We supply clinics with moxibustion apparatus, which warms a spot on the patient's skin with moxa heat and vapour. Staff now hold burning sticks by hand, so we want a wheeled medical robot with an articulated arm and a heated treatment head.

1. Volume is 300 a year, middle-priced.
2. It passes a doorway 700 mm clear and weighs at most 50 kg.
3. Standing beside a couch, on either side, it treats upward-facing skin 600 to 850 mm above the floor, at least 300 mm beyond its own side. It also follows skin sloping 30° toward the patient's head or feet.
4. One person places the head in seconds with one hand. It stays there all session, also in a power cut.
5. It takes moxa cakes 32 mm across and 26 mm high with a 10 mm hole; payload 50 g. Rooms have no extraction, so no smoke.
6. It warms the skin to about 42 °C, and never above 45 °C, even if one control part fails. Parts that staff handle stay below 70 °C.
7. Staff may lean on the head's handhold with 100 N and on the push handle with 250 N, both downward.
8. It stands on a 10° slope in every arm position. With the arm stowed it takes a push of 15% of its weight, 850 mm above the floor.
9. Closing gaps leave a finger 25 mm (ISO 13854). No mains part can be touched without a tool.
10. Surfaces are wiped with disinfectant. Spills on top must not run inside, and no cables hang outside.
11. Supply is 230 V through a standard C13 cord, 150 W.

We assemble in house and have machine tools and printers. Nearby subcontractors cast, forge, mould, form and extrude, and also do sheet metal, springs, finishing and electronics.

---

**Where the head has to be**

I start from the skin. The head works about 50 mm away, so its mouth must reach 650 to 900 mm above the floor, facing down. The cart is 240 mm from its middle to its side at the wheel arches, so the mouth must stand at least 540 mm from the swivel.

An elbowed arm would set height and reach separately, but it needs a second balanced joint above the patient. One link is enough if staff roll the cart to set the reach. I put the shoulder at 990 mm and make the link 508 mm to the tilt axis. With the head upright, its mouth lies 118 mm further out and 224 mm lower. For skin at 850 mm the arm rises 15° and reaches 490 + 118 = 608 mm. For skin at 600 mm it drops 13° and reaches 613 mm.

Five axes follow: swivel ±90°, shoulder −20° to 60°, wrist roll ±90°, head tilt ±60° and head roll ±90°. Wrist roll follows the slope toward the patient's head or feet.

**Holding still without power**

Motors would need brakes for a power cut, as well as position sensing and force limits beside a patient, all for one placement per session. I let the hand move the arm, and let a spring and friction hold it.

The level arm asks for about 19 N m: head 2 kg × 9.81 × 0.626 = 12.3, knuckles 2, arm about 4.5. A counterweight 150 mm behind the shoulder would need 19 / (9.81 × 0.15) = 13 kg, which the mass limit can't spare. Instead a compression spring lies in a tube inside the arm. Its rod pulls on a pin 23 mm from the shoulder axis. The wire is 5 mm, the outside 31 mm and there are 37 active coils, so the rate is 81,500 × 5⁴ / (8 × 26³ × 37) = 9.8 N/mm. Level, the spring is pressed by 83 mm and gives 810 N on a 22 mm lever, or 17.8 N m. Friction takes the rest.

Every joint has a phenolic friction face loaded by disc springs. I size them for oily faces (friction 0.2) and count only the ring:

- Tilt: 0.2 × 1,000 N × 22 mm = 4.4 N m, against 2 × 9.81 × 0.158 = 3.1 from the head.
- Wrist roll: 0.2 × 1,020 × 19.5 = 4.0 N m, against at most the same 3.1.
- Head roll: 0.2 × 580 × 19.5 = 2.3 N m, against about 1.
- Shoulder: 0.2 × 1,090 × 20 = 4.4 N m, against about 3 that I estimate the balancer leaves at worst.
- Swivel: a pad presses on a 32 mm drum with 3 × 595 N, giving 0.2 × 1,785 × 16 = 5.7 N m. It only has to resist a sloping floor, which at 10° asks for 19 × sin 10° = 3.3.

Someone leaning on the handhold overcomes friction, so the stops must hold. The head would sink on to the patient first, so the shoulder needs a spring-applied brake for this load, released at the handhold. On a 30° slope the same load turns the wrist roll with 100 N × 0.233 m × sin 30° = 12 N m, and the head roll with nearly as much, and each with twice that at the end of its range, so these and the tilt need such brakes too. One squeeze must free all four, even in a power cut, and the balancer must carry their weight, 5 N m for each kilogram at the wrist. With the head upright, 100 N at 473 mm gives 47 N m at the shoulder. With the head held fully outward, the handhold stands at 508 + 230 = 738 mm and gives 74 N m, which the shoulder's brake must hold. A 12 mm peg at 22.5 mm radius then carries 3.3 kN, about 7 mm from its root, which is 136 MPa in 6061-T6. The steel spindle sees about 93 N m. Its 24.8 mm waist with a 16 mm bore has a section modulus of 1,240 mm³, so 75 MPa. Two 6005 bearings 66 mm apart share this as about 1.4 kN each.

The arm is two milled aluminium halves, 48 mm wide together, 76 mm deep at the hub and 51 mm at the tip. An extruded tube can't taper or open up for the cartridge and harness, and castings would still need their bores, pockets and joint faces machined. The harness runs up through the spindle, round the shoulder pin and along the spring tube. Its coupling is 13 × 8.4 mm in section, 15.5 mm corner to corner, so it passes the 16 mm bores. Past the coupling runs a separate wrist lead, because that is the part that wears. In the tilt joint it bends round a drum at 15 mm radius.

**Heat without smoke**

Burning moxa needs a filter and leaves ash and a glowing coal above a patient. I bake it instead. A bought 24 V, 100 W ceramic ring heater shines out of the mouth from a spun aluminium reflector. The cake sits in a vented chamber in the ring's middle, at an estimated 120 °C. Moxa glows from 250 °C, and a thermostat on the chamber opens at 160 °C. A fan at the top carries the vapour down to the skin.

The cake goes in on a stainless cup that screws in from the mouth and has a phenolic knob. A slotted guard stands 38 mm in front of the heater. Two infrared thermometers look at the treated spot. One serves the controller. The other, through its own latch, drops the heater's relay at 43 °C or with a broken wire. The hot ceramic heats on after that, so a trip at 45 °C would come too late. A test must show whether 2 °C of room is enough, or find a lower point.

The head's covers need thin walls, bosses and screw wells, so they are injection moulded in PC V0. The handhold is milled from PC-ABS plate and screwed to the aluminium mouth ring, so a pull bypasses the covers.

**A narrow cart with a long arm**

The castors stand 307 mm apart lengthwise. When they trail inward the tipping lines lie at −132 and +135 mm. With the cart at 45 kg, the level arm over the rear leaves an estimated 50 N m, against 100 N × 0.393 m = 39 N m from the handhold. That depends on the ballast, a 110 × 200 × 60 mm steel block of 10.4 kg at the nose. It supplies 10.4 × 9.81 × 0.313 = 32 N m, and without it the cart would go over.

A 5 mm steel base plate, two folded 2 mm side pans and a 10 mm aluminium top plate carry the main loads. The large covers are ABS, vacuum formed and routed, because injection tools this large don't pay at 300 a year. Forming sets the shape: two halves lean 3° from the middle seam to leave the mould, and cemented 10 mm ribs take the screws.

A folded bulkhead separates the mains from the room behind the magnetic door. The power supply and control board ride on a tray that unscrews and comes out through that door. Under the arm, the foot's 88 mm flange covers the deck's 70 mm hole.

**Putting it together**

Base, frame, swivel housing and electrics come first. The arm and head are built on the bench and lowered into the bearings while the frame is open. Then the leads are plugged in, spring and friction are set, and the covers go on. A 4 mm bar through a small hole holds each roll joint's nut when wear has to be taken up.

**Against the list**

1. Price: not costed; parts and hours have to be priced before release.
2. Doorway: met, 594 mm with the brake pedals turned outward. Mass: about 45 kg by adding up the volumes; brakes and longer stance come on top, so it must be weighed.
3. Height and reach: met. The mouth stands at least 368 mm beyond the arches, 311 mm beyond a pedal. Slope: met, 30° of the wrist roll's 90°. Toward the cart itself the head tilts only 20° at the highest skin.
4. Holding: met on paper, drift to be tested, and so is placing the head with one hand on the brakes' release.
5. Cake: met, in a 33 mm pocket with 29.7 mm of height. Payload: met, 0.05 × 9.81 × 0.626 = 0.3 N m more at the shoulder, so 3.3 against 4.4. Smoke: to be tested.
6. Skin limit: provided for with the trip at 43 °C, to be tested. The cup's knob is estimated at 56 to 64 °C, to be tested. The handhold's warmth isn't known yet and has to be measured too. Hot cup: missed. Nothing locks it in; a sounder tells when it has cooled. A bolt must hold it until a thermostat finds it below 70 °C, and its drive and its place beside the chamber have to be worked out.
7. Handhold: missed. Without brakes the head sinks. With the shoulder's brake the upright head would bear the load by estimate, but on a 30° slope the roll joints slip, and with the head tilted fully outward the cart tips at about 76 N. Joints that hold can't slip first, so the castors must stand further apart, mostly lengthwise, until the cart takes 100 N on the handhold in every pose; width costs reach. The tilt and roll stops are to be tested. Handle: met, 250 N × 0.106 m = 27 N m against 50. Each M8 screw takes 125 N × 100 mm / 16 mm = 0.8 kN, against about 21 kN of proof load.
8. Slope: 13° in the worst pose by estimate, to be tested. Push with the arm stowed: not shown. It asks for 0.15 × 45 × 9.81 × 0.85 = 56 N m against an estimated 58, so the longer stance must add margin, to be tested. With the arm over a couch about 50 N at deck height tips it, so a "do not push" label for that pose is glued to the deck, between screen and knob.
9. Finger gap: exactly 25 mm at the post, which leaves nothing for tolerances, so the arm's notch must be cut back by their sum; met elsewhere. Under the fully lowered arm the shoulder's height decides. At 970 mm about 13 mm would remain above the flange, and 10 mm above the deck with the arm swivelled halfway to the side. The arm's underside slopes 18.5° there, so the 20 mm up to 990 mm add 20 × cos 18.5° = 19 mm over the deck, which makes 29 mm, and the flange has more. Mains: met, behind screwed walls; the base's 9 mm slots stop a 12 mm test finger.
10. No outside cables: met. Spills: missed at the head, where seven slots over the fan open upward and need a roof that draws air from the side; on the deck, to be tested. Disinfectant: open. Some agents crack stressed ABS and PC, so covers and handhold must be tried with those the clinics use, and changed in material if they craze.
11. Supply: met with a C14 inlet. Power is estimated within 150 W, to be tested.

One more trade-off: the handhold slopes down at 24°. At 27° it would hang 28 mm below the mouth and leave about 22 mm above flat skin, where fingers round it need 25 mm. The smaller slope lifts its end by 106 × (sin 27° − sin 24°) = 5 mm, so about 27 mm remains.

The model below still lacks the brakes, a balancer that carries them, the cup bolt, the head's roof, the deeper notch and the longer stance. These, the pricing and the test of the 43 °C trip hold up its release.

design.py (build123d, millimetres) builds the pieces and their assembly, and ends with product, the parts list, where each made piece names the folder of its shop programs. Its other words: bodies: what moves as one, the first standing still; joins: how the copies of a body hold; joints: a tree, each at 0 in the pose drawn; stops: copies that meet at the end of a range; loops: pins that close a linkage; rolls: how it runs on the floor; springs: their two ends; cables: drawn only; order: each copy with the way it comes from, and how far; show: about six seconds of the product at work; along: threaded on before the wire is fixed; yearly: how many are made in a year; spec: the ratings, loads, sizes and flows of such a product; drives: what moves each axis; tools: tool points with their payload. Part 1 of 4:

FILE: design.py
"""Moxibustion robot: a cart with a spring-balanced five-axis arm and a heated treatment head."""
import math
from bisect import bisect
from functools import cache

from build123d import *


UP = (Align.CENTER, Align.CENTER, Align.MIN)
DOWN = (Align.CENTER, Align.CENTER, Align.MAX)
CLEAR = {3: 3.4, 4: 4.5, 5: 5.5, 6: 6.6, 8: 9}  # clearance holes, ISO 273 medium
PITCH = {3: 0.5, 4: 0.7, 5: 0.8, 6: 1, 8: 1.25, 10: 1.5, 12: 1.75}
COUNTERBORE = {3: 6.5, 4: 8, 5: 10, 6: 11}
FAR = 600  # longer than any piece is wide
SEAM = 0.5  # between neighbouring covers
EDGE_BREAK = 0.3  # on cut edges that a hand meets


def sin(a):
    return math.sin(math.radians(a))


def cos(a):
    return math.cos(math.radians(a))


def tan(a):
    return math.tan(math.radians(a))


def ring(radius, count, start=0):
    """Points on a pitch circle."""
    return [(radius * cos(start + 360 * k / count), radius * sin(start + 360 * k / count)) for k in range(count)]


def outline(corners):
    """A face through corners (u, v) or (u, v, radius)."""
    with BuildSketch(mode=Mode.PRIVATE) as face:
        area = sum(a[0] * b[1] - a[1] * b[0] for a, b in zip(corners, [*corners[1:], corners[0]]))
        Polygon(*[c[:2] for c in (corners if area > 0 else corners[::-1])], align=None)
        for u, v, radius in (c for c in corners if len(c) == 3):
            fillet(face.vertices().sort_by_distance((u, v, 0))[0], radius)
    return face.sketch


def turned(profile):
    """A body of revolution about z, from corners (diameter, z) or (diameter, z, radius)."""
    section = outline([(c[0] / 2, *c[1:]) for c in profile])
    with BuildPart(mode=Mode.PRIVATE) as body:
        with BuildSketch(Plane.XZ):
            add(section)
        revolve(axis=Axis.Z)
    return body.part


def between(rows, at):
    """The row at a height between the given ones, on curves that never overshoot them."""
    rates = [[(v - u) / (b[0] - a[0]) for u, v in zip(a, b)] for a, b in zip(rows, rows[1:])]
    slopes = [rates[0], *([2 * p * q / (p + q) if p * q > 0 else 0 for p, q in zip(a, b)] for a, b in zip(rates, rates[1:])), rates[-1]]
    k = min(max(bisect([r[0] for r in rows], at) - 1, 0), len(rows) - 2)
    h = rows[k + 1][0] - rows[k][0]
    t = (at - rows[k][0]) / h
    return [(1 + 2 * t) * (1 - t) ** 2 * a + t * (1 - t) ** 2 * h * p + t * t * (3 - 2 * t) * b + t * t * (t - 1) * h * q
            for a, b, p, q in zip(rows[k], rows[k + 1], slopes[k], slopes[k + 1])][1:]


def loop(points):
    """A closed smooth curve through points."""
    return Wire([Edge.make_spline([Vector(p) for p in points], periodic=True, parameters=list(range(len(points) + 1)))])


# ---------------------------------------------------------------- sizes: cabinet skin
HEM_Z = 122  # lower edge of the covers
SKIN_ROWS = [  # height, front, rear, half width
    (80, 277, 224, 230), (200, 274, 220, 224), (250, 270, 218, 221), (290, 256, 216, 218), (325, 231, 214, 215),
    (370, 207, 213, 212), (430, 200, 211, 207), (520, 199, 208, 199), (630, 199, 204, 190), (675, 203, 202, 186),
    (710, 224, 201, 183), (740, 262, 200, 180), (770, 288, 199, 178), (810, 295, 198, 175), (900, 297, 195, 168)]
SKIN_FULL = (2.6, 2.8)  # how square the section is at front and rear; 2 would be an ellipse
SKIN_DRAFT, SKIN_CREST = 3, 4  # the halves lean in from a rounded crest at their seam
SKIN_POINTS, SKIN_STEP = 48, 20
SHELL_WALL = 3.5
BOND, BAND_WALL, BUMPER_WALL = 0.2, 2.8, 3.5  # band and bumper are thin enough to be drawn down on what they are cemented to
BAND_OUT = BOND + BAND_WALL
SLOPE, RIM_Z = 12, 820  # the plane on which the top rim sits, at the cabinet's middle
DECK_PLANE = Plane((0, 0, RIM_Z), x_dir=(cos(SLOPE), 0, sin(SLOPE)), z_dir=(-sin(SLOPE), 0, cos(SLOPE)))
HATCH_X, DOOR_Z, PANEL_Z = 165, (228, 595), (596, 738)  # the opening in the rear
NOTCH_TOP, NOTCH_BOTTOM, NOTCH_DEPTH = 180, 100, 32  # finger notch of the door
LOBE_NOTCH, INLET_NOTCH = (95, 170, 150), (203, 180)  # in the shell's hem, over the castor's nut and round the inlet: x, and z
BAND_TOP, BAND_UNDER = 817, 724  # heights of the band's sloping edges at the cabinet's middle
BAND_FRONT, BAND_KNEE, BAND_BACK, BAND_WAIST, BAND_NECK = -65, (-166, 292), 20, 520, 40
BUMPER_END, BUMPER_TOP = 8, 156
VENT_Y, VENT_Z, VENT_HOLE, VENT_D = 27, 812, 32, 42
STOP_BUTTON, STOP_HOLE = (70, 660), 22.5  # x and z on the far side
RIM_WALL, RIM_HIGH, RIM_ROUND = 2.8, 17.5, 21
DECK_WALL, DECK_INSET, DECK_HIGH, DECK_ROUND = 2.7, 23, 21.6, 58
SWIVEL_X, CONE_Z, CONE_D, CONE_SLOPE, CONE_HOLE = 55, 900, 100, 42, 70
SCOOP_X, SCOOP_D, SCOOP_FLOOR, SCOOP_SLOPE = 205, 100, 8, 35  # in the deck's edge, behind the cone
RIM_SWIVEL_HOLE, RIM_CABLE_HOLE, RIM_CABLE_X = 80, 70, -172  # the encoder passes the second
SCREEN_X, SCREEN_GLASS, SCREEN_BODY = -94, (84, 132, 3), (74, 122, 12)
KNOB_X, KNOB_HOLE, KNOB_D, KNOB_H = -196, 7.2, 28, 13
ENCODER_BUSH, KNOB_PRESS = 7, 0.5  # length of the encoder's bush and travel of its push switch
KNOB_SEAT = ENCODER_BUSH + KNOB_PRESS + 0.2
PUSH_LABEL_X, PUSH_LABEL = -159, (26, 110, 0.3)  # on the deck, between screen and knob
ARCH_X, ARCH_R, ARCH_Y, ARCH_WALL = 135, 102, (76, 240), 3
ARCH_DISH, ARCH_BOSS, ARCH_DEEP = 78, 45, 10  # radii of the dish and its middle, and its depth
ARCH_LEAN, ARCH_BLEND, ARCH_PULL = 28, 20, 24  # its inner end, beside the inlet; the mould opens leaning outward, which frees the dish
ARCH_SCREWS = [(125, 217), (213, 160), (213, 128)]
HANDLE_D, HANDLE_Z, HANDLE_BLOCK_L, HANDLE_BEND, HANDLE_SEAT = 20, 613, 48, 40, 15
HANDLE_TURN, HANDLE_STRAIGHT, HANDLE_BLOCK, HANDLE_TAP = 78, 40, (25, 32), 17

# ---------------------------------------------------------------- sizes: frame
BASE_Z, BASE_T, BASE_REAR, LOBE = 125, 5, 208, (100, 221, 110, 224)  # a lobe under each arch: x from, to, y from, to
BASE_TOP = BASE_Z + BASE_T
FRONT_CASTOR, REAR_CASTOR, CASTOR_D, CASTOR_W, CASTOR_TRAIL, CASTOR_HOLE = (-152, 181), (155, 199), 100, 64, 20, 13
SHEET, WALL_T, BEND_R, WALL_GAP = 2, 1.2, 2.5, 2  # the walls round the mains space end this close to the shells
FRAME_X, WEB_Y, FLANGE, FRAME_H = (-120, 140), 100, 30, 650
FRAME_TOP, FRAME_MID, BOLT_Y = BASE_TOP + FRAME_H, BASE_TOP + FRAME_H / 2, 116
FRAME_BOLT_X, BRACE_BOLT, BULKHEAD_BOLT, CLINCH_HOLE = (-85, 105), 180, 100, 6.4
BACKING, BACKING_PITCH, BACKING_TAP = (20, 30, 56), 40, 14  # behind the handle, in the corner of a frame side
BACKING_X = FRAME_X[1] - SHEET - BACKING[0] / 2
FRAME_WINDOW, FRAME_WINDOWS = (190, 160), (-200, 0, 200)
TOP_T = 10
PLATE_TOP = FRAME_TOP + TOP_T
BRACE_H, BRACE_WINDOW, BRACE_RUNG = 436, (190, 170), 32
BULKHEAD_Z, SHELF_Y = (232, 636), 95
TRAY_Z, TRAY_SIZE, TRAY_HOLES, TRAY_WINDOW, TRAY_TRAVEL = 417, (196, 352), (178, 290), (160, 338), 130
TRAY_FACE = FRAME_X[1] + 2 * WALL_T
# With the castors trailing inward the cart tips about x = -132 and 135, and the ballast puts its 44.7 kg midway when the arm is right up over the handle: 58 N m
# both ways, which bears 15% of its weight at the deck's height. The level arm leaves 50 N m against 39 from 100 N on the grip; no pose leaves under 44 N m or 13 degrees.
BALLAST, BALLAST_X, BALLAST_Y, BALLAST_TAP = (110, 200, 60), -178, 70, 19
SUPPLY_SIZE, SUPPLY_AT, SUPPLY_HOLES = (215, 115, 30), (18, 379), (150, 50)
BOARD_SIZE, BOARD_AT, BOARD_HOLES, BOARD_LIFT, BOARD_T = (120, 90), (0, 537), (110, 80), 8, 1.6
EARTH_AT, INLET_EARTH_Y, STANDOFF_HOLE = (-62, 285), 52, 4.2
MAINS_CLIP, CONSOLE_CLIP, HARNESS_CLIP = (120, -9), (-95, 36), (40, 599)  # on base plate, top plate and bulkhead
FAN_X, FAN, FAN_HOLES, FAN_T = -50, 50, 40, 15
STRAP_Y, STRAP_W, STRAP_TAP, CONSOLE_SCREWS = 80, 24, 14, (-60, 85)
RIB_T, INSERT_D, INSERT_L, RIB_WIDE = 10, 5, 8, 55
FOOT_RIB_END, FOOT_RIB_SCREWS, NOSE_RIB_END, NOSE_RIB_SCREWS = 88, [(-55, 195), (55, 195)], -168, [(-218, 120), (-188, 143)]
TOP_RIB_END, TOP_RIB_Y = 80, WEB_Y + FLANGE
FRONT_RIB_Y, FRONT_RIB_SCREW, REAR_RIB, REAR_RIB_SCREW = (12, 110), (70, 652), (20, 101), (111, 715)  # y and z of the screws; the rear rib's width and inner end
PANEL_SCREW, DOOR_RIB_Z, MAGNET, MAGNET_SEAT, MAGNET_X, MAGNET_Y = (160, 60), (BULKHEAD_Z[0] + WALL_T, 535), (6, 4), 6.1, 170, 60
INLET_X, INLET_FOOT, INLET_Z, INLET_CUT, INLET_SCREW_Y = 200, 26, 156, (47.5, 27.5), 82  # IEC 60320 C14 with switch and fuse

# ---------------------------------------------------------------- sizes: swivel and shoulder
SHOULDER_Z, LIFT, LIFT_RANGE, SWIVEL_RANGE = 990, 37, (-20, 60), 90  # so high that the lowered arm spares a finger on flange and deck
BEARING, BEARING_SEAT = (25, 47, 12), 46.98  # 6005 in an N7 seat
HOUSING_D, HOUSING_BORE, HOUSING_RELIEF, HOUSING_L, HOUSING_FLANGE, HOUSING_PCD = 76, 33, (41, 14), 78, (108, 13), 90
HOUSING_TOP = PLATE_TOP + HOUSING_FLANGE[1]
BRAKE_DROP, BRAKE_BORE, BRAKE_BACK, BRAKE_SCREW, BRAKE_NEST = 50, 14, 21, (16, 16), 3
DRUM_D, DRUM_L = 32, HOUSING_L - 2 * BEARING[2]  # the spacer between the inner rings, on which the brake bears
TAB_WASHER, KEYWAY = (32, 1.25), (5, 2.5)  # MB5, DIN 5406; width and depth of the way for its inner tab
STOP_PIN, STOP_SEAT, STOP_R, STOP_RISE, STOP_DEEP, STOP_ARM_FROM = 10, 9.97, 31, 9, 16, 9.5
STOP_ANGLE = math.degrees(math.asin(STOP_PIN / STOP_R))
SPINDLE_D, SPINDLE_BORE, SPINDLE_WAIST, SPINDLE_THREAD, SPIGOT = 40, 16, 24.8, 16, (32, 36)
FOOT_FLANGE, POST_D, SLEEVE_D, SLEEVE_L, SLEEVE_FLAT = (88, 4), 52, 50, 39, 22
FOOT_BOTTOM = CONE_Z + 1 - SHOULDER_Z  # of the flange, from the shoulder axis
FLANGE_TOP, SLEEVE_END = FOOT_BOTTOM + FOOT_FLANGE[1], FOOT_BOTTOM - SLEEVE_L
SPINDLE_STEP = SHOULDER_Z + SLEEVE_END - HOUSING_TOP
TONGUE_R, TONGUE_W, TONGUE_RIM, TONGUE_HUB, POCKET_FLOOR, EYE_ROOM = 33.5, 31, 3.5, 10, -5.3, 8.6
RIM_SLOT = (7.4, -21, 18)  # for harness and rod: its width, its sill's z and its floor's x
EYE_SLOT, EYE_SLOT_W = (42, 52, 96, 25), 12  # a T-slot cutter's path (radius, from and to what angle) and diameter
LIFT_STOP, LIFT_STOP_R, LIFT_STOP_FLOOR = 12, 22.5, 5  # a peg of the far cheek, in a blind arc of the tongue
PIVOT_D, PIVOT_BUSH, PIVOT_SLEEVE, SHOULDER_WASHER = 12, (14, 12, 20), (20, 6.5), (60, 20.4, 2)
ANCHOR_R, ANCHOR_ANGLE, ANCHOR_D, ANCHOR_SEAT = 23, 105, 8, 7
ANCHOR = (ANCHOR_R * cos(ANCHOR_ANGLE), ANCHOR_R * sin(ANCHOR_ANGLE))
CAP_D, CAP_H, CAP_DIMPLE, CAP_SEAT, CAP_GROOVE = 42, 13, (8, 0.8), (42.2, 2), (43.1, 1.1)
CAP_LUGS, CAP_LUG_W = 3, 5  # the springy lugs that carry the barb of a shoulder or knuckle cap

# ---------------------------------------------------------------- sizes: arm and balancer
ARM_L, HUB_R, TAPER, ARM_W, ARM_WALL, ARM_ROUND = 469, 38, 1.5, 48, 3.5, 5
RECESS_FROM, RECESS_END_R, RECESS_TO, RECESS_LAND, RECESS_DEEP = 81, 32, 410, 10, 3
DISH_X, DISH_D, DISH_DEEP = 57, 36, 1.5  # the round panel between hub and recess
FINGER, HOOD_END, BEAK_Z, BLOCK_END = 25, 135, -10, 79  # the gap that spares a finger, ISO 13854; where the wall ends behind the hub, and what shuts the arm below it
TUBE_D, TUBE_WALL, TUBE_X = 35, 1.5, (69, 379)
TUBE_Z = HUB_R - ARM_WALL - TUBE_D / 2  # the tube lies along the top wall
WEB_X, WEB_SLOT, BLOCK_TOP, PAD_X, PAD_Y = (50, 64), 6, -14, (384.7, 394), 11
BOSS_D, BOSS_X, DOWEL_X, TIP_BOSS, SOCKET_SCREW = 10, (120, 215, 310), 262, (420, 17.5), (458, 15)
SCREW_SEAT, DOWEL_SLIP = 18.5, 4.03  # seat of the screws that close the arm, from its middle
SEAT_L, SEAT_BORE, SPRING_WIRE, SPRING_D, SPRING_COILS, SPRING_L, SPRING_FREE = 14, 21, 5, 31, 37, 255, 323
SLIDER_L, SLIDER_BORE, SLIDER_PIN, TRUNNION, ROD_L, EYE = 24, 16, 13, (14, 30, 10), 350, (16, 10, 25)
SLIDER_X = WEB_X[1] + SEAT_L + SPRING_L
SEAT_PIN, SEAT_PIN_IN, SEAT_OUTSIDE = (4, 6), 4.5, TUBE_X[0] - WEB_X[1]  # the pins that close the cartridge, from the tube's ends
CAPSTAN, CAPSTAN_L, CAPSTAN_TAP, CAPSTAN_HOLES = (12, 19, 8), 41, 12, (10, 3, 4)  # the rod's nut: shank, head, its length; count, size and depth of its holes
SETTING_HOLE = (393, 0.5)  # in the far half, where that nut's head stands with the arm right up

# ---------------------------------------------------------------- sizes: wrist
SOCKET_CAP, SOCKET_L, TENON_H, ROLL_RANGE = 2.5, 22.5, 43.6, 90
RING, TILT_RING = (44, 34, 2), (48, 40, 2)  # friction rings of the two rolls and of the tilt
KNUCKLE_R, KNUCKLE_W, KNUCKLE_NECK, KNUCKLE_FLANGE, KNUCKLE_RELIEF = 25, 40, 44, (30, 34.5), 0.6
STUD_D, STUD_BORE, STUD_L, STUD_THREAD, ROLL_BUSH = 16, 11, 42, 11, (18, 20)
LINER_BORE, LINER_FLANGE, LINER_PROUD, LINER_ROUND = 8.5, (14, 1.5), 0.5, 1
BAR_HOLE, BAR_DEPTH = 4.5, 34  # a 4 mm bar holds a roll's nut through this hole, so far behind the friction ring
ARM_BAR_HOLE = (ARM_L + SOCKET_CAP - BAR_DEPTH, 0)
ROLL_PIN, ROLL_PIN_SEAT, ROLL_PIN_R, ROLL_PIN_Z, ROLL_SLOT_DEEP = 5, 4.97, 13, 20.7, 4.6
CHAMBER_R, CHAMBER_FLOOR, WAY_FLOOR, TILT_RANGE, TILT_PIN, TILT_BORE = TILT_RING[1] / 2, 5, 8, 60, 8, (24, 11)
DOG_D, DOG_HUB, DOG_GAP = 21.5, 2.5, 0.5  # the tilt's stop: diameter, height of the hub that it stands on, gap to the other knuckle's hub
DOG_ROOT = CHAMBER_FLOOR - DOG_HUB
HARNESS, COUPLING, COUPLING_X = 5, (25, 13, 8.4), 376
WRAP_R = 3 * HARNESS  # of the harness's middle, round the drum in the tilt joint and into the studs
WAY_TOP, WAY_INNER, WAY_CORNER = KNUCKLE_FLANGE[0] - 1, TILT_BORE[0] / 2 + 1.5, 3.1
PLUG_GROOVE = (24.9, 3.8, 2)  # for the barb of the cap: diameter, depth below the face, width
TILT, NECK_L, NECK_BORE, NECK_FLANGE, NECK_SCREWS = 25, 45, 36, (58, 6), (24, 41.6)
WRIST_X = ARM_L + SOCKET_CAP + RING[2] + KNUCKLE_FLANGE[1]
NECK_END = KNUCKLE_FLANGE[1] + RING[2] + NECK_L

# ---------------------------------------------------------------- sizes: head (z from the mouth up, x to its front)
WRIST_IN_HEAD = (-118, 215)
HEAD_BAR_HOLE = tuple(at + (NECK_END - NECK_L + BAR_DEPTH) * way for at, way in zip(WRIST_IN_HEAD, (cos(TILT), -sin(TILT))))  # through far shell and cone
HEAD_ROWS = [(-8, 64, 79), (0, 68, 83), (45, 82, 101), (95, 91, 105), (150, 88, 100), (205, 72, 89), (240, 48, 80), (260, 20, 71), (270, -5, 50)]  # height, rear, front
HEAD_WALL, HEAD_LEAN, CHIN_SLOPE, CHIN_ROUND, HEAD_GAP = 2.5, 4, 17, 4, 0.4
HOOD_EDGE = [(-80, 215), (-57, 215), (-32, 219.5), (0, 231), (30, 248.5), (44, 259), (56, 267), (70, 276)]  # x, z: the shells end on the cone in a land of 1.2
HOOD_DRAFT, NECK_OPENING = 2, 24  # the neck's hole is open to that edge
SHUT_OFF = 5  # the lean at which core and cavity meet in the shells' mouth
CONE_ROWS, CONE_ROUND = [(72, 81), (198, 67), (323, 42)], 5  # height, radius
WINDOW_TOP, WINDOW_BOTTOM, WINDOW_NOSE, TRIM_W = (218, 183), (75, 96), -41, 10  # heights at the front and at the nose
HEAD_SCREWS = [(87, 40), (-73, 60), (71, 233)]
WELL_LIPS, WELL_NOTCH = [(30.5, -15), (30.5, 195), (21.5, 20)], (7.5, 16, 3, 3)  # y and direction of the notch in each well's lip; its width, height, corners and draft
MOUTH_D, MOUTH_BORE, MOUTH_Z, MOUTH_GROOVE, MOUTH_FLARE = 132, 100, (-9, 8), (126, -2.2, 1.8), (114, 13)
GRIP_ROOT, GRIP_DROP, GRIP_L, GRIP_BACK, GRIP_W, GRIP_BAND, GRIP_BAR = (-62, 22), 24, 106, 36, (96, 156), 28, 13  # its width at the root and at the far end
GRIP_BEND, GRIP_ROUND, GRIP_THROAT = 56, 5, (17.5, 72, 6.5)  # the loop's opening follows the shells: its apex, its radius and its corners
GRIP_FROM, GRIP_BORE, GRIP_LIFT, GRIP_PAD = -34, 102, 12, 15
GRIP_SCREWS, GRIP_SEAT = [(59 * cos(a), 59 * sin(a)) for a in (135, 172, -172, -135)], MOUTH_Z[1] + GRIP_LIFT
STAY_D, STAY_L, STAY_STUD, STAYS = 8, 128, 8, [(58 * cos(a), 58 * sin(a)) for a in (45, 120, -120, -45)]
CARRIER_Z, CARRIER_T, CARRIER_R, TAB_W, TAB_BORE, TAB_R = MOUTH_Z[1] + STAY_L, 5, 68, 60, 20, 7.5
CARRIER_TOP = CARRIER_Z + CARRIER_T
FAN_STAYS = [(0, s * FAN_HOLES / math.sqrt(2)) for s in (1, -1)]
BAFFLE_Z, BAFFLE, FAN_LEAD = CARRIER_TOP + STAY_L, (101, 46, 2), 45
HEAD_FAN_Z = BAFFLE_Z + BAFFLE[2]
# The head is smokeless: a ring heater shines out of the mouth, and bakes the moxa at about 120 C in a shut chamber in its middle. The thermostat on that
# chamber opens at 160 C, and moxa glows from 250 C. The fan blows 12 m3/h in at the top and out of the mouth, which takes the vapour to the skin at 42 C.
# At full power 13 W leave as infrared, which is 600 W/m2 on skin 50 away; the warm air carries the rest. After a session the fan runs on, and the sounder tells when the cup has cooled.
HEATER, HEATER_BOSS, HEATER_TURN, HEATER_DROP, THERMOSTAT_HOLES = (76, 48, 14), 8, 55, 65, 24  # outside, bore, height
REFLECTOR, REFLECTOR_T = (80, 90, 51), 1  # floor, rim, depth
REFLECTOR_VENTS, REFLECTOR_VENT_D = 8, 6  # in its floor, over the heater: they let some of the fan's air pass heater and chamber
REFLECTOR_Z = CARRIER_Z - HEATER_DROP - REFLECTOR_T
OVEN_D, OVEN_Z, OVEN_ROOF, OVEN_THREAD = 44, 32, 8, (40, 1.5, 11)  # the moxa chamber
OVEN_INLETS, OVEN_INLET_D, OVEN_OUTLETS = ring(14, 2, 90), 5, (8, 4, OVEN_Z + 14)  # count, size and height of the outlets
CUP_FLANGE, CUP_BOSS, CUP_NECK, CUP_POCKET, CAKE, GAUZE_T = (43, 2), (16, 8), 9, 33, (32, 10, 26), 0.3
CUP_KNOB, CUP_SHIELD, CUP_STEM, CUP_PIN = (30, 10), 3, 12, 3
GUARD_T, GUARD_BORE, GUARD_SLOTS, GUARD_BAR, GUARD_SPOKES = 1.5, 46.6, (6, 4, 4, 4), 1.5, (9, 2)  # the slots' widths from the lamps inward
GUARD_SLEEVE, SLEEVE_RIM = (49, 44.6), (48, 0.6)  # outside and bore; its rolled rim
LAMP_BOARD, LAMP_TAB, LAMP_LIFT, LAMP_EAR = (107, 88), (76, 58, 8), 4, 5.5  # the tab for the plugs: its end, width and corners
LAMP_EARS = [(57 * cos(a), 57 * sin(a)) for a in (30, 150, -150, -30)]
SENSOR_R, SENSOR_AIM, SENSOR_SEAT, SENSOR_BORE = 58.7, 40, 2.5, (8.3, 9.2)  # two thermometers look at the axis, 53 in front of the mouth


def slope_z(base, x):
    return base + x * tan(SLOPE)


def skin_at(z, turn):
    """A point of the cabinet's outer skin; turn counts from the rear, toward the far side."""
    front, rear, half = between(SKIN_ROWS, z)
    a, n = (rear, SKIN_FULL[1]) if cos(turn) > 0 else (front, SKIN_FULL[0])
    r = (abs(cos(turn)) ** n + abs(sin(turn)) ** n) ** (-1 / n)
    y = half * r * sin(turn)
    return Vector((a - tan(SKIN_DRAFT) * (math.hypot(y, SKIN_CREST) - SKIN_CREST)) * r * cos(turn), y, z)


def skin_normal(z, turn):
    return (skin_at(z, turn + 0.5) - skin_at(z, turn - 0.5)).cross(skin_at(z + 4, turn) - skin_at(z - 4, turn)).normalized()


def skin_turn(z, test, lo, hi):
    """The turn between lo and hi at which the skin's point begins to pass the test."""
    for _ in range(30):
        lo, hi = (lo, (lo + hi) / 2) if test(skin_at(z, (lo + hi) / 2)) else ((lo + hi) / 2, hi)
    return lo


TURNS = [90 + 360 * k / SKIN_POINTS for k in range(SKIN_POINTS)]


@cache
def skin(out=0.0):
    """The cabinet as one solid, grown by out."""
    bottom, top = SKIN_ROWS[0][0], SKIN_ROWS[-1][0]
    sections = []
    for z in range(bottom, top + 1, SKIN_STEP):
        points = [skin_at(z, t) + skin_normal(z, t) * out for t in TURNS]
        sections.append(loop([(p.X, p.Y, z if z in (bottom, top) else p.Z) for p in points]))
    return Solid.make_loft(sections)


def skin_level(z, out):
    """The cabinet's section at one height, grown by out, as a face on z = 0."""
    normals = [skin_normal(z, t) for t in TURNS]
    points = [skin_at(z, t) + Vector(n.X, n.Y, 0) * (out / (n.X ** 2 + n.Y ** 2)) for t, n in zip(TURNS, normals)]
    return Face(loop([(p.X, p.Y, 0) for p in points]))


def rim_line(inset, height):
    """The shells' top edge in the deck's plane, drawn in by inset and raised by height."""
    def edge(turn):
        z = RIM_Z
        for _ in range(12):
            z = slope_z(RIM_Z, skin_at(z, turn).X)
        return DECK_PLANE.to_local_coords(skin_at(z, turn))
    inward = [Vector(0, 0, 1).cross(edge(t + 2) - edge(t - 2)).normalized() for t in TURNS]
    return loop([(p.X, p.Y, height) for p in (edge(t) + way * inset for t, way in zip(TURNS, inward))])


@cache
def cushion(inset, high, radius, wall=0.0, below=0.0):
    """A flat-topped body on the rim's outline, whose edge is an arc of that radius; with wall, the room inside it."""
    first = math.degrees(math.acos((radius - high - below) / (radius - wall)))
    centre = inset + math.sqrt(radius ** 2 - (radius - high) ** 2)
    angles = [first * (1 - k / 6) for k in range(6)] + [first / 30]
    return Solid.make_loft([rim_line(centre - (radius - wall) * sin(a), high - radius + (radius - wall) * cos(a) if a > first / 10 else high - wall) for a in angles])


# ---------------------------------------------------------------- covers
def shell_profile():
    """What is kept of the shell, seen from the side (x, z)."""
    front, rear = -FAR / 2 - 20, FAR / 2
    return outline([(front, HEM_Z - 20), (LOBE_NOTCH[0], HEM_Z - 20), (LOBE_NOTCH[0], LOBE_NOTCH[2], 12), (*LOBE_NOTCH[1:], 12),
                    (LOBE_NOTCH[1], BASE_TOP + 1), (INLET_NOTCH[0], BASE_TOP + 1), (*INLET_NOTCH, 12),
                    (rear, INLET_NOTCH[1]), (rear, DOOR_Z[0] - 1), (HATCH_X, DOOR_Z[0] - 1, 12), (HATCH_X, PANEL_Z[1] + 1, 12), (rear, PANEL_Z[1] + 1),
                    (rear, slope_z(RIM_Z - SEAM, rear)), (front, slope_z(RIM_Z - SEAM, front))])


def band_profile():
    front, rear = -FAR / 2 - 20, FAR / 2
    return outline([(rear, slope_z(BAND_TOP, rear)), (BAND_FRONT, slope_z(BAND_TOP, BAND_FRONT), 180), (*BAND_KNEE, 35), (front, BAND_KNEE[1] - 10),
                    (front, HEM_Z - 20), (BAND_BACK, HEM_Z - 20), (BAND_BACK, BAND_WAIST, 1500), (BAND_NECK, slope_z(BAND_UNDER, BAND_NECK), 50),
                    (rear, slope_z(BAND_UNDER, rear))])


@cache
def side_cover(inner, outer, profile):
    """The near half of a layer of the skin, trimmed to a profile, with its vent hole."""
    trim, outside, inside = profile(), skin(outer), skin(inner)
    with BuildPart(mode=Mode.PRIVATE) as cover:
        with BuildSketch(Plane.XZ.offset(SEAM / 2)):
            add(trim)
        extrude(amount=FAR / 2)
        split(bisect_by=Plane.XY.offset(HEM_Z))
        add(outside, mode=Mode.INTERSECT)
        add(inside, mode=Mode.SUBTRACT)
        with BuildSketch(Plane.YZ.offset(HATCH_X)):
            with Locations((-VENT_Y, VENT_Z)):
                Circle(VENT_HOLE / 2)
        extrude(amount=FAR / 4, mode=Mode.SUBTRACT)
    return cover.part


def make_near_shell():
    return side_cover(-SHELL_WALL, 0, shell_profile)


def make_near_band():
    return side_cover(BOND, BAND_OUT, band_profile)


def make_far_shell():
    with BuildPart() as shell:
        add(mirror_of(make_near_shell()))
        with BuildSketch(stop_button_plane()):
            Circle(STOP_HOLE / 2)
        extrude(amount=3 * SHELL_WALL, both=True, mode=Mode.SUBTRACT)
    return shell.part


def make_far_band():
    return mirror_of(make_near_band())


def mirror_of(part):
    with BuildPart(mode=Mode.PRIVATE) as other:
        mirror(part, Plane.XZ)
    return other.part


def stop_button_plane():
    x, z = STOP_BUTTON
    turn = skin_turn(z, lambda p: p.X < x, 0, 90)
    return Plane(skin_at(z, turn), z_dir=skin_normal(z, turn))


@cache
def make_near_bumper():
    inside, outside = skin(BAND_OUT + BOND), skin(BAND_OUT + BOND + BUMPER_WALL)
    with BuildPart() as bumper:
        with Locations((BUMPER_END, -SEAM / 2, HEM_Z)):
            Box(FAR / 2, FAR / 2, BUMPER_TOP - HEM_Z, align=(Align.MAX, Align.MAX, Align.MIN))
        add(outside, mode=Mode.INTERSECT)
        add(inside, mode=Mode.SUBTRACT)
    return bumper.part


def make_far_bumper():
    return mirror_of(make_near_bumper())


def hatch_half(z):
    """Half the width of the rear opening, and a little more."""
    return skin_at(z, skin_turn(z, lambda p: p.X < HATCH_X + 1, 0, 90)).Y + 3


def door_profile():
    (low, high), cut = DOOR_Z, DOOR_Z[1] - NOTCH_DEPTH
    half = [(hatch_half(low), low, 28), (hatch_half(high) + 3, high), (NOTCH_TOP / 2, high), (NOTCH_BOTTOM / 2, cut, 15)]
    return outline(half + [(-c[0], *c[1:]) for c in half[::-1]])


def panel_profile():
    (low, high), block = PANEL_Z, BOLT_Y - HANDLE_BLOCK[0] / 2 - 1
    over = HANDLE_Z + HANDLE_BLOCK[1] / 2 + 3
    half = [(block, low), (block, over, 6.5), (hatch_half(over) + 3, over), (hatch_half(high), high, 34)]
    return outline(half + [(-c[0], *c[1:]) for c in half[::-1]])


def hatch_cover(profile):
    inside, outside = skin(-SHELL_WALL), skin(0)
    with BuildPart() as cover:
        with BuildSketch(Plane.YZ.offset(HATCH_X + 1)):
            add(profile)
        extrude(amount=FAR / 4)
        add(outside, mode=Mode.INTERSECT)
        add(inside, mode=Mode.SUBTRACT)
    return cover.part


def make_door():
    return hatch_cover(door_profile())


def make_service_panel():
    return hatch_cover(panel_profile())


def rim_openings():
    with BuildSketch(mode=Mode.PRIVATE) as openings:
        with Locations(((SWIVEL_X + RIM_HIGH * sin(SLOPE)) / cos(SLOPE), 0)):
            Circle(RIM_SWIVEL_HOLE / 2)
        with Locations((RIM_CABLE_X, 0)):
            Circle(RIM_CABLE_HOLE / 2)
    return openings.sketch


BATTEN_HOLES = [(x, s * STRAP_Y) for s in (-1, 1) for x in CONSOLE_SCREWS]


def make_top_rim():
    outside, inside, openings = cushion(0, RIM_HIGH, RIM_ROUND), cushion(0, RIM_HIGH, RIM_ROUND, RIM_WALL, 1), rim_openings()
    with BuildPart() as rim:
        add(outside)
        add(inside, mode=Mode.SUBTRACT)
        with BuildSketch():
            add(openings)
            with Locations(BATTEN_HOLES):
                Circle(CLEAR[4] / 2)
        extrude(amount=RIM_HIGH, mode=Mode.SUBTRACT)
    return rim.part


ON_RIM = DECK_PLANE.offset(RIM_HIGH)


@cache
def deck_body(wall=0.0, below=0.0):
    """The deck's cushion with its scoop, and the upright cone on which the arm stands."""
    edge, drop = CONE_D - 2 * wall * tan(CONE_SLOPE / 2), 75
    cone = turned([(0, -wall), (edge, -wall, 8 - wall), (edge + 2 * drop / tan(CONE_SLOPE), -wall - drop), (0, -wall - drop)])
    floor, level = SCOOP_D + 2 * wall * tan(SCOOP_SLOPE / 2), SCOOP_FLOOR - wall
    scoop = turned([(0, level), (floor, level, 8 + wall), (floor + 2 * (DECK_HIGH + 1 - level) / tan(SCOOP_SLOPE), DECK_HIGH + 1), (0, DECK_HIGH + 1)])
    pad = cushion(DECK_INSET, DECK_HIGH, DECK_ROUND, wall, below)
    with BuildPart(mode=Mode.PRIVATE) as body:
        add(ON_RIM.to_local_coords(Pos(SWIVEL_X, 0, CONE_Z) * cone))
        split(bisect_by=Plane.XY.offset(2))
        add(pad)
        add(Pos(SCOOP_X, 0, 0) * scoop, mode=Mode.SUBTRACT)
    return body.part


def deck_openings():
    with BuildSketch(mode=Mode.PRIVATE) as openings:
        with Locations((ON_RIM.to_local_coords(Vector(SWIVEL_X, 0, CONE_Z - DECK_WALL / 2)).X, 0)):
            Circle(CONE_HOLE / 2)
        with Locations((SCREEN_X, 0)):
            RectangleRounded(SCREEN_BODY[0] + 2, SCREEN_BODY[1] + 2, 6.5)
    return openings.sketch


def make_deck():
    outside, inside, openings = deck_body(), deck_body(DECK_WALL, 1), deck_openings()
    with BuildPart() as deck:
        add(outside)
        add(inside, mode=Mode.SUBTRACT)
        with BuildSketch():
            add(openings)
            with Locations((KNOB_X, 0)):
                Circle(KNOB_HOLE / 2)
        extrude(amount=FAR / 4, mode=Mode.SUBTRACT)
    return deck.part


@cache
def arch_body(wall):
    """The barrel of the near wheel arch, its outer end dished and its inner end leaning; with wall, the room inside it."""
    outer, d, dish, boss = ARCH_Y[1] - wall, 2 * (ARCH_R - wall), 2 * (ARCH_DISH + wall / 4), 2 * (ARCH_BOSS - wall)
    barrel = turned([(0, 0), (d, 0), (d, outer, 14 - wall), (dish, outer, 12), (2 * ARCH_BOSS + 12, outer - ARCH_DEEP, 3 + wall),
                     (boss, outer - ARCH_DEEP, 1 + wall), (boss - 4, outer - 3, 4 - wall), (0, outer - 3)])
    end = Plane((0, -ARCH_Y[0], HEM_Z), z_dir=(0, -cos(ARCH_LEAN), -sin(ARCH_LEAN))).offset(wall)
    with BuildPart(mode=Mode.PRIVATE) as body:
        add(Location((ARCH_X, 0, HEM_Z - 2), (90, 0, -90)) * barrel)
        split(bisect_by=end)
        fillet(body.faces().sort_by(Axis.Y)[-1].edges(), ARCH_BLEND - wall)
        split(bisect_by=Plane.XY.offset(HEM_Z))
    return body.part


@cache
def make_near_arch():
    outside, inside, cabinet = arch_body(0), arch_body(ARCH_WALL), skin(SEAM)
    with BuildPart() as arch:
        add(outside)
        add(inside, mode=Mode.SUBTRACT)
        add(cabinet, mode=Mode.SUBTRACT)
    return arch.part


def make_far_arch():
    return mirror_of(make_near_arch())


GRILLE_PROFILE = [(0, -9), (VENT_HOLE - 1.2, -9), (VENT_HOLE - 0.2, -8.5), (VENT_HOLE - 0.2, 0), (VENT_D, 0), (VENT_D, 1.5), (VENT_D - 3, 3), (0, 3)]
GRILLE_HOLES, GRILLE_DISH = [(0, 0), *ring(8.5, 6)], (28, 3)


def make_vent_grille():
    with BuildPart() as grille:
        add(turned(GRILLE_PROFILE))
        with Locations((0, 0, 3)):
            Cylinder(GRILLE_DISH[0] / 2, GRILLE_DISH[1], align=DOWN, mode=Mode.SUBTRACT)
        with Locations(GRILLE_HOLES):
            Cylinder(3, 30, mode=Mode.SUBTRACT)
    return grille.part


HANDLE_CROWN = (BOLT_Y - HANDLE_BEND * (1 - cos(HANDLE_TURN)) - HANDLE_STRAIGHT * sin(HANDLE_TURN)) / cos(HANDLE_TURN)
HANDLE_END = FRAME_X[1] + WALL_T + HANDLE_BLOCK_L


def make_handle_bow():
    start = Vector(HANDLE_SEAT, -BOLT_Y)
    with BuildPart() as bow:
        with BuildLine() as path:
            leg = Line((0, -BOLT_Y), start)
            bend = JernArc(leg @ 1, leg % 1, HANDLE_BEND, HANDLE_TURN)
            flank = PolarLine(bend @ 1, HANDLE_STRAIGHT, HANDLE_TURN)
            JernArc(flank @ 1, flank % 1, HANDLE_CROWN, 2 * (90 - HANDLE_TURN))
            mirror([leg, bend, flank], Plane.XZ)
        with BuildSketch(Plane.YZ):
            with Locations((-BOLT_Y, 0)):
                Circle(HANDLE_D / 2)
        sweep(path=path.wire())
        with BuildSketch(Plane.YZ):
            with GridLocations(2 * BOLT_Y, 0, 2, 1):
                Circle(4)
        extrude(amount=HANDLE_TAP, mode=Mode.SUBTRACT)  # M8
    return bow.part


def make_handle_block():
    with BuildPart() as block:
        with BuildSketch():
            RectangleRounded(*HANDLE_BLOCK, 4)
        extrude(amount=HANDLE_BLOCK_L)
        chamfer(block.faces().sort_by(Axis.Z)[-1].edges(), 1)
        with Locations((0, 0, HANDLE_BLOCK_L)):
            CounterBoreHole(CLEAR[8] / 2, HANDLE_D / 2 + 0.3, HANDLE_SEAT)
    return block.part


def rib_face(z, box, holes=(), wide=0, overhung=False):
    """A rib that is cemented into a cover at height z: the part of the section in box (x0, x1, y0, y1)."""
    edge = skin_level(z if overhung else z + RIB_T, -SHELL_WALL - 0.1)
    hollow = skin_level(z + RIB_T, -SHELL_WALL - wide) if wide else None
    with BuildSketch(mode=Mode.PRIVATE) as rib:
        with Locations((box[0], box[2])):
            Rectangle(box[1] - box[0], box[3] - box[2], align=(Align.MIN, Align.MIN))
        add(edge, mode=Mode.INTERSECT)
        if hollow:
            add(hollow, mode=Mode.SUBTRACT)
        for point in holes:
            with Locations(point):
                Circle(INSERT_D / 2, mode=Mode.SUBTRACT)
    return rib.sketch


def plate(face, thickness):
    with BuildPart(mode=Mode.PRIVATE) as flat:
        extrude(face, thickness, dir=(0, 0, 1))
    return flat.part


def make_foot_rib():
    return plate(rib_face(BASE_TOP, (-FOOT_RIB_END, FOOT_RIB_END, 10, FAR), FOOT_RIB_SCREWS, RIB_WIDE), RIB_T)


def make_nose_rib():
    return plate(rib_face(BASE_TOP, (-FAR, NOSE_RIB_END, BALLAST[1] / 2 + 4, FAR), NOSE_RIB_SCREWS, RIB_WIDE), RIB_T)


def make_top_rib():  # butts on the top plate's edge
    return plate(rib_face(FRAME_TOP, (-TOP_RIB_END, TOP_RIB_END, TOP_RIB_Y, FAR)), RIB_T)


def edge_rib(screw, box, start, d, depth):
    """A rib that is screwed to the frame along x, through the rear opening."""
    y, z = screw
    with BuildPart() as rib:
        add(plate(rib_face(z - RIB_T / 2, box, overhung=box[0] < 0), RIB_T))
        add(drill(Plane.YZ.offset(start), [(y, RIB_T / 2)], d, depth), mode=Mode.SUBTRACT)
    return rib.part


def make_front_rib():
    return edge_rib(FRONT_RIB_SCREW, (-FAR, FRAME_X[0] - SHEET, *FRONT_RIB_Y), FRAME_X[0] - SHEET - RIB_T, INSERT_D, RIB_T)


def make_rear_rib():
    return edge_rib(REAR_RIB_SCREW, (FRAME_X[1], FRAME_X[1] + REAR_RIB[0], REAR_RIB[1], FAR), FRAME_X[1], CLEAR[5], REAR_RIB[0])


def make_arch_rib():  # the floor of a wheel arch, which leads a foot's weight into the base plate
    levels = [mirror(Pos(0, 0, -z) * section(arch_body(ARCH_WALL + 0.1), Plane.XY.offset(z)), Plane.XZ) for z in (BASE_TOP, BASE_TOP + RIB_T / 2, BASE_TOP + RIB_T)]
    cabinet = skin_level(BASE_TOP, 1)
    with BuildPart() as rib:
        with BuildSketch():
            with Locations((LOBE[0], LOBE[2])):
                Rectangle(FAR, FAR, align=(Align.MIN, Align.MIN))
            for level in levels:
                add(level, mode=Mode.INTERSECT)
            add(cabinet, mode=Mode.SUBTRACT)
            for points, d in (([REAR_CASTOR], 24), (ARCH_SCREWS, INSERT_D)):
                with Locations(points):
                    Circle(d / 2, mode=Mode.SUBTRACT)
        extrude(amount=RIB_T, dir=(0, 0, 1))
    return rib.part


def make_panel_rib():
    holes = [(PANEL_SCREW[0], s * PANEL_SCREW[1]) for s in (-1, 1)]
    return plate(rib_face(BULKHEAD_Z[1], (FRAME_X[1] + 8, FAR, -SHELF_Y, SHELF_Y), holes), RIB_T)


def door_rib(z, back, seats):
    """seats: the plane in whose middle line the two magnets lie."""
    with BuildPart() as rib:
        add(plate(rib_face(z, (back, FAR, -SHELF_Y, SHELF_Y)), RIB_T))
        with BuildSketch(seats):
            with GridLocations(2 * MAGNET_Y, 0, 2, 1):
                Circle(MAGNET_SEAT / 2)
        extrude(amount=MAGNET[1], mode=Mode.SUBTRACT)
    return rib.part


DOOR_SEATS = [Plane((MAGNET_X, 0, 0), x_dir=(0, 1, 0), z_dir=(0, 0, 1)), Plane((TRAY_FACE, 0, RIB_T / 2), x_dir=(0, 1, 0), z_dir=(1, 0, 0))]


def make_lower_door_rib():  # stands on the bulkhead's shelf
    return door_rib(DOOR_RIB_Z[0], TRAY_FACE + 1, DOOR_SEATS[0])


def make_upper_door_rib():  # lies against the tray
    return door_rib(DOOR_RIB_Z[1], TRAY_FACE, DOOR_SEATS[1])


def make_batten():
    with BuildPart() as batten:
        with BuildSketch():
            SlotCenterToCenter(CONSOLE_SCREWS[1] - CONSOLE_SCREWS[0], 26)
            with GridLocations(CONSOLE_SCREWS[1] - CONSOLE_SCREWS[0], 0, 2, 1):
                Circle(INSERT_D / 2, mode=Mode.SUBTRACT)
        extrude(amount=RIB_T)
    return batten.part


# ---------------------------------------------------------------- frame
def both(points):
    """Points on both sides of y = 0."""
    return [(x, s * y) for s in (-1, 1) for x, y in points]


def grid(size, at=(0, 0)):
    return [(at[0] + i * size[0] / 2, at[1] + j * size[1] / 2) for i in (-1, 1) for j in (-1, 1)]


def bent(points, thickness=SHEET, radius=BEND_R):
    """The section of a bent strip: points run along one face, and the metal lies to their left."""
    ways = [(Vector(b) - Vector(a)).normalized() for a, b in zip(points, points[1:])]
    face, back = [], []
    for k, point in enumerate(points):
        before, after = ways[max(k - 1, 0)], ways[min(k, len(ways) - 1)]
        left = Vector(-before.Y - after.Y, before.X + after.X) * (thickness / (1 + before.dot(after)))
        turn = before.cross(after).Z
        radii = [(radius + thickness,), (radius,)][::1 if turn > 0 else -1] if abs(turn) > 1e-6 else [(), ()]
        face.append((*point, *radii[0]))
        back.append((point[0] + left.X, point[1] + left.Y, *radii[1]))
    return outline(face + back[::-1])


def drill(plane, points, d, depth=FAR):
    """Holes along the plane's normal, into the piece that is being built."""
    return Part() + [plane * Pos(*p) * Solid.make_cylinder(d / 2, depth) for p in points]


FRAME_BOLTS = both([(x, BOLT_Y) for x in FRAME_BOLT_X])
CASTORS = [(x, s * y) for x, y in (FRONT_CASTOR, REAR_CASTOR) for s in (-1, 1)]
BALLAST_BOLTS = both([(BALLAST_X, BALLAST_Y)])
INLET_SCREWS = both([(INLET_X - INLET_FOOT + 9, INLET_SCREW_Y)])


def base_face():
    section = skin_level(BASE_TOP, -SHELL_WALL - 1.5)
    lobe = [(LOBE[0], LOBE[2]), (LOBE[1], LOBE[2], 20), (LOBE[1], LOBE[3], 20), (LOBE[0], LOBE[3], 10)]
    lobes = [outline([(c[0], s * c[1], *c[2:]) for c in lobe]) for s in (-1, 1)]
    with BuildSketch(mode=Mode.PRIVATE) as face:
        add(section)
        with Locations((BASE_REAR, 0)):
            Rectangle(FAR, FAR, align=(Align.MIN, Align.CENTER), mode=Mode.SUBTRACT)
        add(lobes)
        with Locations(CASTORS):
            Circle(CASTOR_HOLE / 2, mode=Mode.SUBTRACT)
        with GridLocations(24, 0, 6, 1):  # air inlet
            SlotOverall(130, 9, rotation=90, mode=Mode.SUBTRACT)
    return face.sketch


def make_base_plate():
    with BuildPart() as base:
        add(plate(base_face(), BASE_T))
        for points, d in ((FRAME_BOLTS, 6), (INLET_SCREWS, 4), ([MAINS_CLIP], 3), (BALLAST_BOLTS, CLEAR[8]), (both(FOOT_RIB_SCREWS + NOSE_RIB_SCREWS + ARCH_SCREWS), CLEAR[4])):
            add(drill(Plane.XY, points, d), mode=Mode.SUBTRACT)
        underside, *_, top = base.faces().sort_by(Axis.Z)
        chamfer(underside.edges() + top.outer_wire().edges(), EDGE_BREAK)
    return base.part


def make_ballast():
    with BuildPart() as block:
        Box(*BALLAST, align=UP)
        add(drill(Plane.XY, both([(0, BALLAST_Y)]), 8, BALLAST_TAP), mode=Mode.SUBTRACT)
    return block.part


RELIEF = SHEET + BEND_R + 2  # flanges end this far from a corner
SIDE_LINES = [[(FRAME_X[0], FLANGE), (FRAME_X[0], 0), (FRAME_X[1], 0), (FRAME_X[1], FLANGE)], [(FLANGE, FRAME_H / 2), (0, FRAME_H / 2), (0, -FRAME_H / 2), (FLANGE, -FRAME_H / 2)]]
FRAME_HOLES = {  # on the front and on the rear flange: distance from the web, height from the middle, diameter
    "front": [(BOLT_Y - WEB_Y, s * BRACE_BOLT, CLINCH_HOLE) for s in (-1, 1)],
    "rear": [(y - WEB_Y, s * (z - FRAME_MID), d) for s in (-1, 1) for y, z, d in ((BOLT_Y, FRAME_MID + BULKHEAD_BOLT, CLINCH_HOLE), (BOLT_Y, HANDLE_Z, CLEAR[8]), (*REAR_RIB_SCREW, CLINCH_HOLE))]}
BACKING_TAPS = both([(0, BACKING_PITCH / 2)])
WEB_HOLES = both([(BACKING_X, HANDLE_Z - FRAME_MID + z) for _, z in BACKING_TAPS])


def make_frame_side():
    """A pan that serves on both sides; z counts from its middle, y from the web's inner face."""
    (front, rear), high = FRAME_X, FRAME_H / 2
    upright, across = bent(SIDE_LINES[0]), bent(SIDE_LINES[1])
    with BuildPart() as side:
        extrude(upright, high - RELIEF, both=True)
        with BuildSketch(Plane.YZ.offset(front + RELIEF)):
            add(across)
        extrude(amount=rear - front - 2 * RELIEF)
        with BuildSketch(Plane.XZ):
            with Locations([((front + rear) / 2, z) for z in FRAME_WINDOWS]):
                RectangleRounded(*FRAME_WINDOW, 20)
            with Locations(WEB_HOLES):
                Circle(CLEAR[6] / 2)
        extrude(amount=-SHEET, mode=Mode.SUBTRACT)
        add(drill(Plane.XY.offset(-high), [(x, BOLT_Y - WEB_Y) for x in FRAME_BOLT_X], CLEAR[6], FRAME_H), mode=Mode.SUBTRACT)
        for x, holes in ((front, FRAME_HOLES["front"]), (rear - SHEET, FRAME_HOLES["rear"])):
            for y, z, d in holes:
                add(drill(Plane.YZ.offset(x), [(y, z)], d, SHEET), mode=Mode.SUBTRACT)
    return side.part


BACKING_BOLT = BOLT_Y - WEB_Y - SHEET - BACKING[1] / 2


def make_handle_backing():
    """Leads the handle's moment past the thin flange into the web."""
    with BuildPart() as block:
        with BuildSketch():
            RectangleRounded(*BACKING[:2], 3)
        extrude(amount=BACKING[2] / 2, both=True)
        add(drill(Plane.YZ.offset(-BACKING[0]), [(BACKING_BOLT, 0)], CLEAR[8]), mode=Mode.SUBTRACT)
        add(drill(Plane.XZ.offset(BACKING[1] / 2 - BACKING_TAP), BACKING_TAPS, 6, BACKING_TAP), mode=Mode.SUBTRACT)
    return block.part


HOUSING_BOLTS = ring(HOUSING_PCD / 2, 4, 45)
STRAP_BOLTS = [(s * STRAP_Y, TOP_T / 2) for s in (-1, 1)]  # in the front and in the rear edge
TOP_TAPS = {6: FRAME_BOLTS + [(SWIVEL_X + x, y) for x, y in HOUSING_BOLTS], 4: grid((FAN_HOLES, FAN_HOLES), (FAN_X, 0))[::3], 3: [CONSOLE_CLIP]}


def top_plate_face():
    with BuildSketch(mode=Mode.PRIVATE) as face:
        with Locations((sum(FRAME_X) / 2, 0)):
            RectangleRounded(FRAME_X[1] - FRAME_X[0], 2 * TOP_RIB_Y, 6)
        for x, d in ((SWIVEL_X, HOUSING_D + 0.5), (FAN_X, FAN - 6)):
            with Locations((x, 0)):
                Circle(d / 2, mode=Mode.SUBTRACT)
    return face.sketch

def make_top_plate():
    with BuildPart() as top:
        add(plate(top_plate_face(), TOP_T))
        for d, points in TOP_TAPS.items():
            add(drill(Plane.XY, points, d), mode=Mode.SUBTRACT)
        for x in (FRAME_X[0], FRAME_X[1] - STRAP_TAP):
            add(drill(Plane.YZ.offset(x), STRAP_BOLTS, 5, STRAP_TAP), mode=Mode.SUBTRACT)
    return top.part


FRONT_RIB_SCREWS, REAR_RIB_SCREWS = ([(s * y, z) for s in (-1, 1)] for y, z in (FRONT_RIB_SCREW, REAR_RIB_SCREW))
BRACE_BOLTS, TRAY_BOLTS = grid((2 * BOLT_Y, 2 * BRACE_BOLT), (0, FRAME_MID)), grid(TRAY_HOLES, (0, TRAY_Z))
SUPPLY_BOLTS, BOARD_POSTS = grid(SUPPLY_HOLES[::-1], SUPPLY_AT), grid(BOARD_HOLES, BOARD_AT)


def make_front_brace():
    """Flat: x is the cabinet's y, y its height."""
    with BuildPart() as brace:
        with BuildSketch():
            with Locations((0, FRAME_MID)):
                RectangleRounded(2 * (WEB_Y + FLANGE), BRACE_H, 6)
                with GridLocations(0, BRACE_WINDOW[1] + BRACE_RUNG, 1, 2):
                    RectangleRounded(*BRACE_WINDOW, 20, mode=Mode.SUBTRACT)
            for points, d in ((BRACE_BOLTS, CLEAR[5]), (FRONT_RIB_SCREWS, CLEAR[4])):
                with Locations(points):
                    Circle(d / 2, mode=Mode.SUBTRACT)
        extrude(amount=SHEET)
    return brace.part


def make_tray():
    """Shuts the bulkhead's window, and comes out through the door with supply and board on it. Flat: y is its height."""
    with BuildPart() as tray:
        with BuildSketch():
            with Locations((0, TRAY_Z)):
                RectangleRounded(*TRAY_SIZE, 6)
            for points, d in ((TRAY_BOLTS, CLEAR[5]), ([*SUPPLY_BOLTS, EARTH_AT], CLEAR[4]), (BOARD_POSTS, STANDOFF_HOLE)):
                with Locations(points):
                    Circle(d / 2, mode=Mode.SUBTRACT)
        extrude(amount=WALL_T)
    return tray.part


BULKHEAD_BOLTS, HANDLE_BOLTS = grid((2 * BOLT_Y, 2 * BULKHEAD_BOLT), (0, FRAME_MID)), [(s * BOLT_Y, HANDLE_Z) for s in (-1, 1)]
BULKHEAD_HOLES = [(BULKHEAD_BOLTS, CLEAR[5]), (HANDLE_BOLTS, CLEAR[8]), (TRAY_BOLTS, CLINCH_HOLE), ([HARNESS_CLIP], STANDOFF_HOLE)]
SHELF_ROOT = FRAME_X[1] + RELIEF
BULKHEAD_LINE = [(SHELF_ROOT, BULKHEAD_Z[1]), (FRAME_X[1], BULKHEAD_Z[1]), (FRAME_X[1], BULKHEAD_Z[0]), (SHELF_ROOT, BULKHEAD_Z[0])]


def room_behind(x, z):
    """The cabinet's inside at height z from x to the rear, and its half width at x."""
    inside = skin_level(z, -SHELL_WALL - WALL_GAP)
    with BuildSketch(mode=Mode.PRIVATE) as face:
        add(inside)
        split(bisect_by=Plane.YZ.offset(x))
    return face.sketch, max(v.Y for v in face.vertices())


def bulkhead_face():
    """The upright part, between the bends: x is the cabinet's y, y its height."""
    half = [(room_behind(SHELF_ROOT, z)[1], z + s * by) for z, s in zip(BULKHEAD_Z, (1, -1)) for by in (WALL_T + BEND_R, 2 * RELIEF)[::s]]
    edge = outline(half + [(-y, z) for y, z in half[::-1]])
    with BuildSketch(mode=Mode.PRIVATE) as face:
        add(edge)
        with Locations((0, TRAY_Z)):
            RectangleRounded(*TRAY_WINDOW, 6, mode=Mode.SUBTRACT)
        for points, d in BULKHEAD_HOLES:
            with Locations(points):
                Circle(d / 2, mode=Mode.SUBTRACT)
    return face.sketch


def make_bulkhead():
    """Reaches from shell to shell, and with its two shelves shuts the room behind the door off from the mains."""
    x, (low, high), face = FRAME_X[1], BULKHEAD_Z, bulkhead_face()
    corners = [bent([(x, low + RELIEF), *BULKHEAD_LINE[2:]], WALL_T), bent([*BULKHEAD_LINE[:2], (x, high - RELIEF)], WALL_T)]
    shelves = [room_behind(SHELF_ROOT, z) for z in BULKHEAD_Z]
    with BuildPart() as wall:
        extrude(Plane.YZ.offset(x) * face, WALL_T, dir=(1, 0, 0))
        for corner, (shelf, half), z in zip(corners, shelves, (low, high - WALL_T)):
            extrude(Plane.XZ * corner, half, both=True)
            extrude(Plane.XY.offset(z) * shelf, WALL_T, dir=(0, 0, 1))
        add(drill(Plane.XY.offset(high - WALL_T), both([PANEL_SCREW]), CLEAR[4]), mode=Mode.SUBTRACT)
    return wall.part


UNDER_RIM = DECK_PLANE.offset(RIM_HIGH - RIM_WALL - SHEET)  # the straps' lower face
STRAP_END = FRAME_TOP - 4
STRAP_LINE = [(FRAME_X[0], STRAP_END), *((x, slope_z(UNDER_RIM.origin.Z, x - UNDER_RIM.origin.X)) for x in FRAME_X), (FRAME_X[1], STRAP_END)]


def make_console_strap():
    """Screwed under the rim on the bench; its legs straddle the top plate."""
    section = bent(STRAP_LINE)
    with BuildPart() as strap:
        with BuildSketch(Plane.XZ):
            add(section)
        extrude(amount=STRAP_W / 2, both=True)
        add(drill(Plane.YZ.offset(FRAME_X[0] - SHEET), [(0, FRAME_TOP + TOP_T / 2)], CLEAR[5]), mode=Mode.SUBTRACT)
        add(drill(UNDER_RIM, [(x, 0) for x in CONSOLE_SCREWS], CLEAR[4], SHEET), mode=Mode.SUBTRACT)
    return strap.part


INLET_LINE = [(INLET_X - INLET_FOOT, BASE_TOP), (INLET_X + WALL_T, BASE_TOP), (INLET_X + WALL_T, BULKHEAD_Z[0] - 1)]


def inlet_face():
    """The upright part, above the bend: x is the cabinet's y, y its height."""
    low, high = (round(room_behind(INLET_X + WALL_T, z)[1]) for _, z in INLET_LINE[1:])
    half = [(low, BASE_TOP + WALL_T + BEND_R), (low, BASE_TOP + 2 * RELIEF), (high, INLET_LINE[2][1])]
    edge = outline(half + [(-y, z) for y, z in half[::-1]])
    with BuildSketch(mode=Mode.PRIVATE) as face:
        add(edge)
        with Locations((0, INLET_Z)):
            RectangleRounded(*INLET_CUT, 1, mode=Mode.SUBTRACT)
        with Locations((INLET_EARTH_Y, INLET_Z)):
            Circle(CLEAR[4] / 2, mode=Mode.SUBTRACT)
    return face.sketch


def make_inlet_plate():
    """Stands behind the notch in the shells, from shell to shell and from the base plate to the bulkhead's shelf."""
    face, foot = inlet_face(), bent([*INLET_LINE[:2], (INLET_X + WALL_T, BASE_TOP + RELIEF)], WALL_T)
    with BuildPart() as panel:
        extrude(Plane.YZ.offset(INLET_X) * face, WALL_T, dir=(1, 0, 0))
        extrude(Plane.XZ * foot, max(v.X for v in face.vertices()), both=True)
        add(drill(Plane.XY.offset(BASE_TOP), INLET_SCREWS, CLEAR[4], WALL_T), mode=Mode.SUBTRACT)
    return panel.part


# ---------------------------------------------------------------- swivel but for the foot
HOUSING_OUT = [(HOUSING_D - 2, -HOUSING_L), (HOUSING_D, 1 - HOUSING_L), (HOUSING_D, -HOUSING_FLANGE[1]), (HOUSING_FLANGE[0] - 1, -HOUSING_FLANGE[1]),
               (HOUSING_FLANGE[0], 0.5 - HOUSING_FLANGE[1]), (HOUSING_FLANGE[0], -0.5), (HOUSING_FLANGE[0] - 1, 0)]
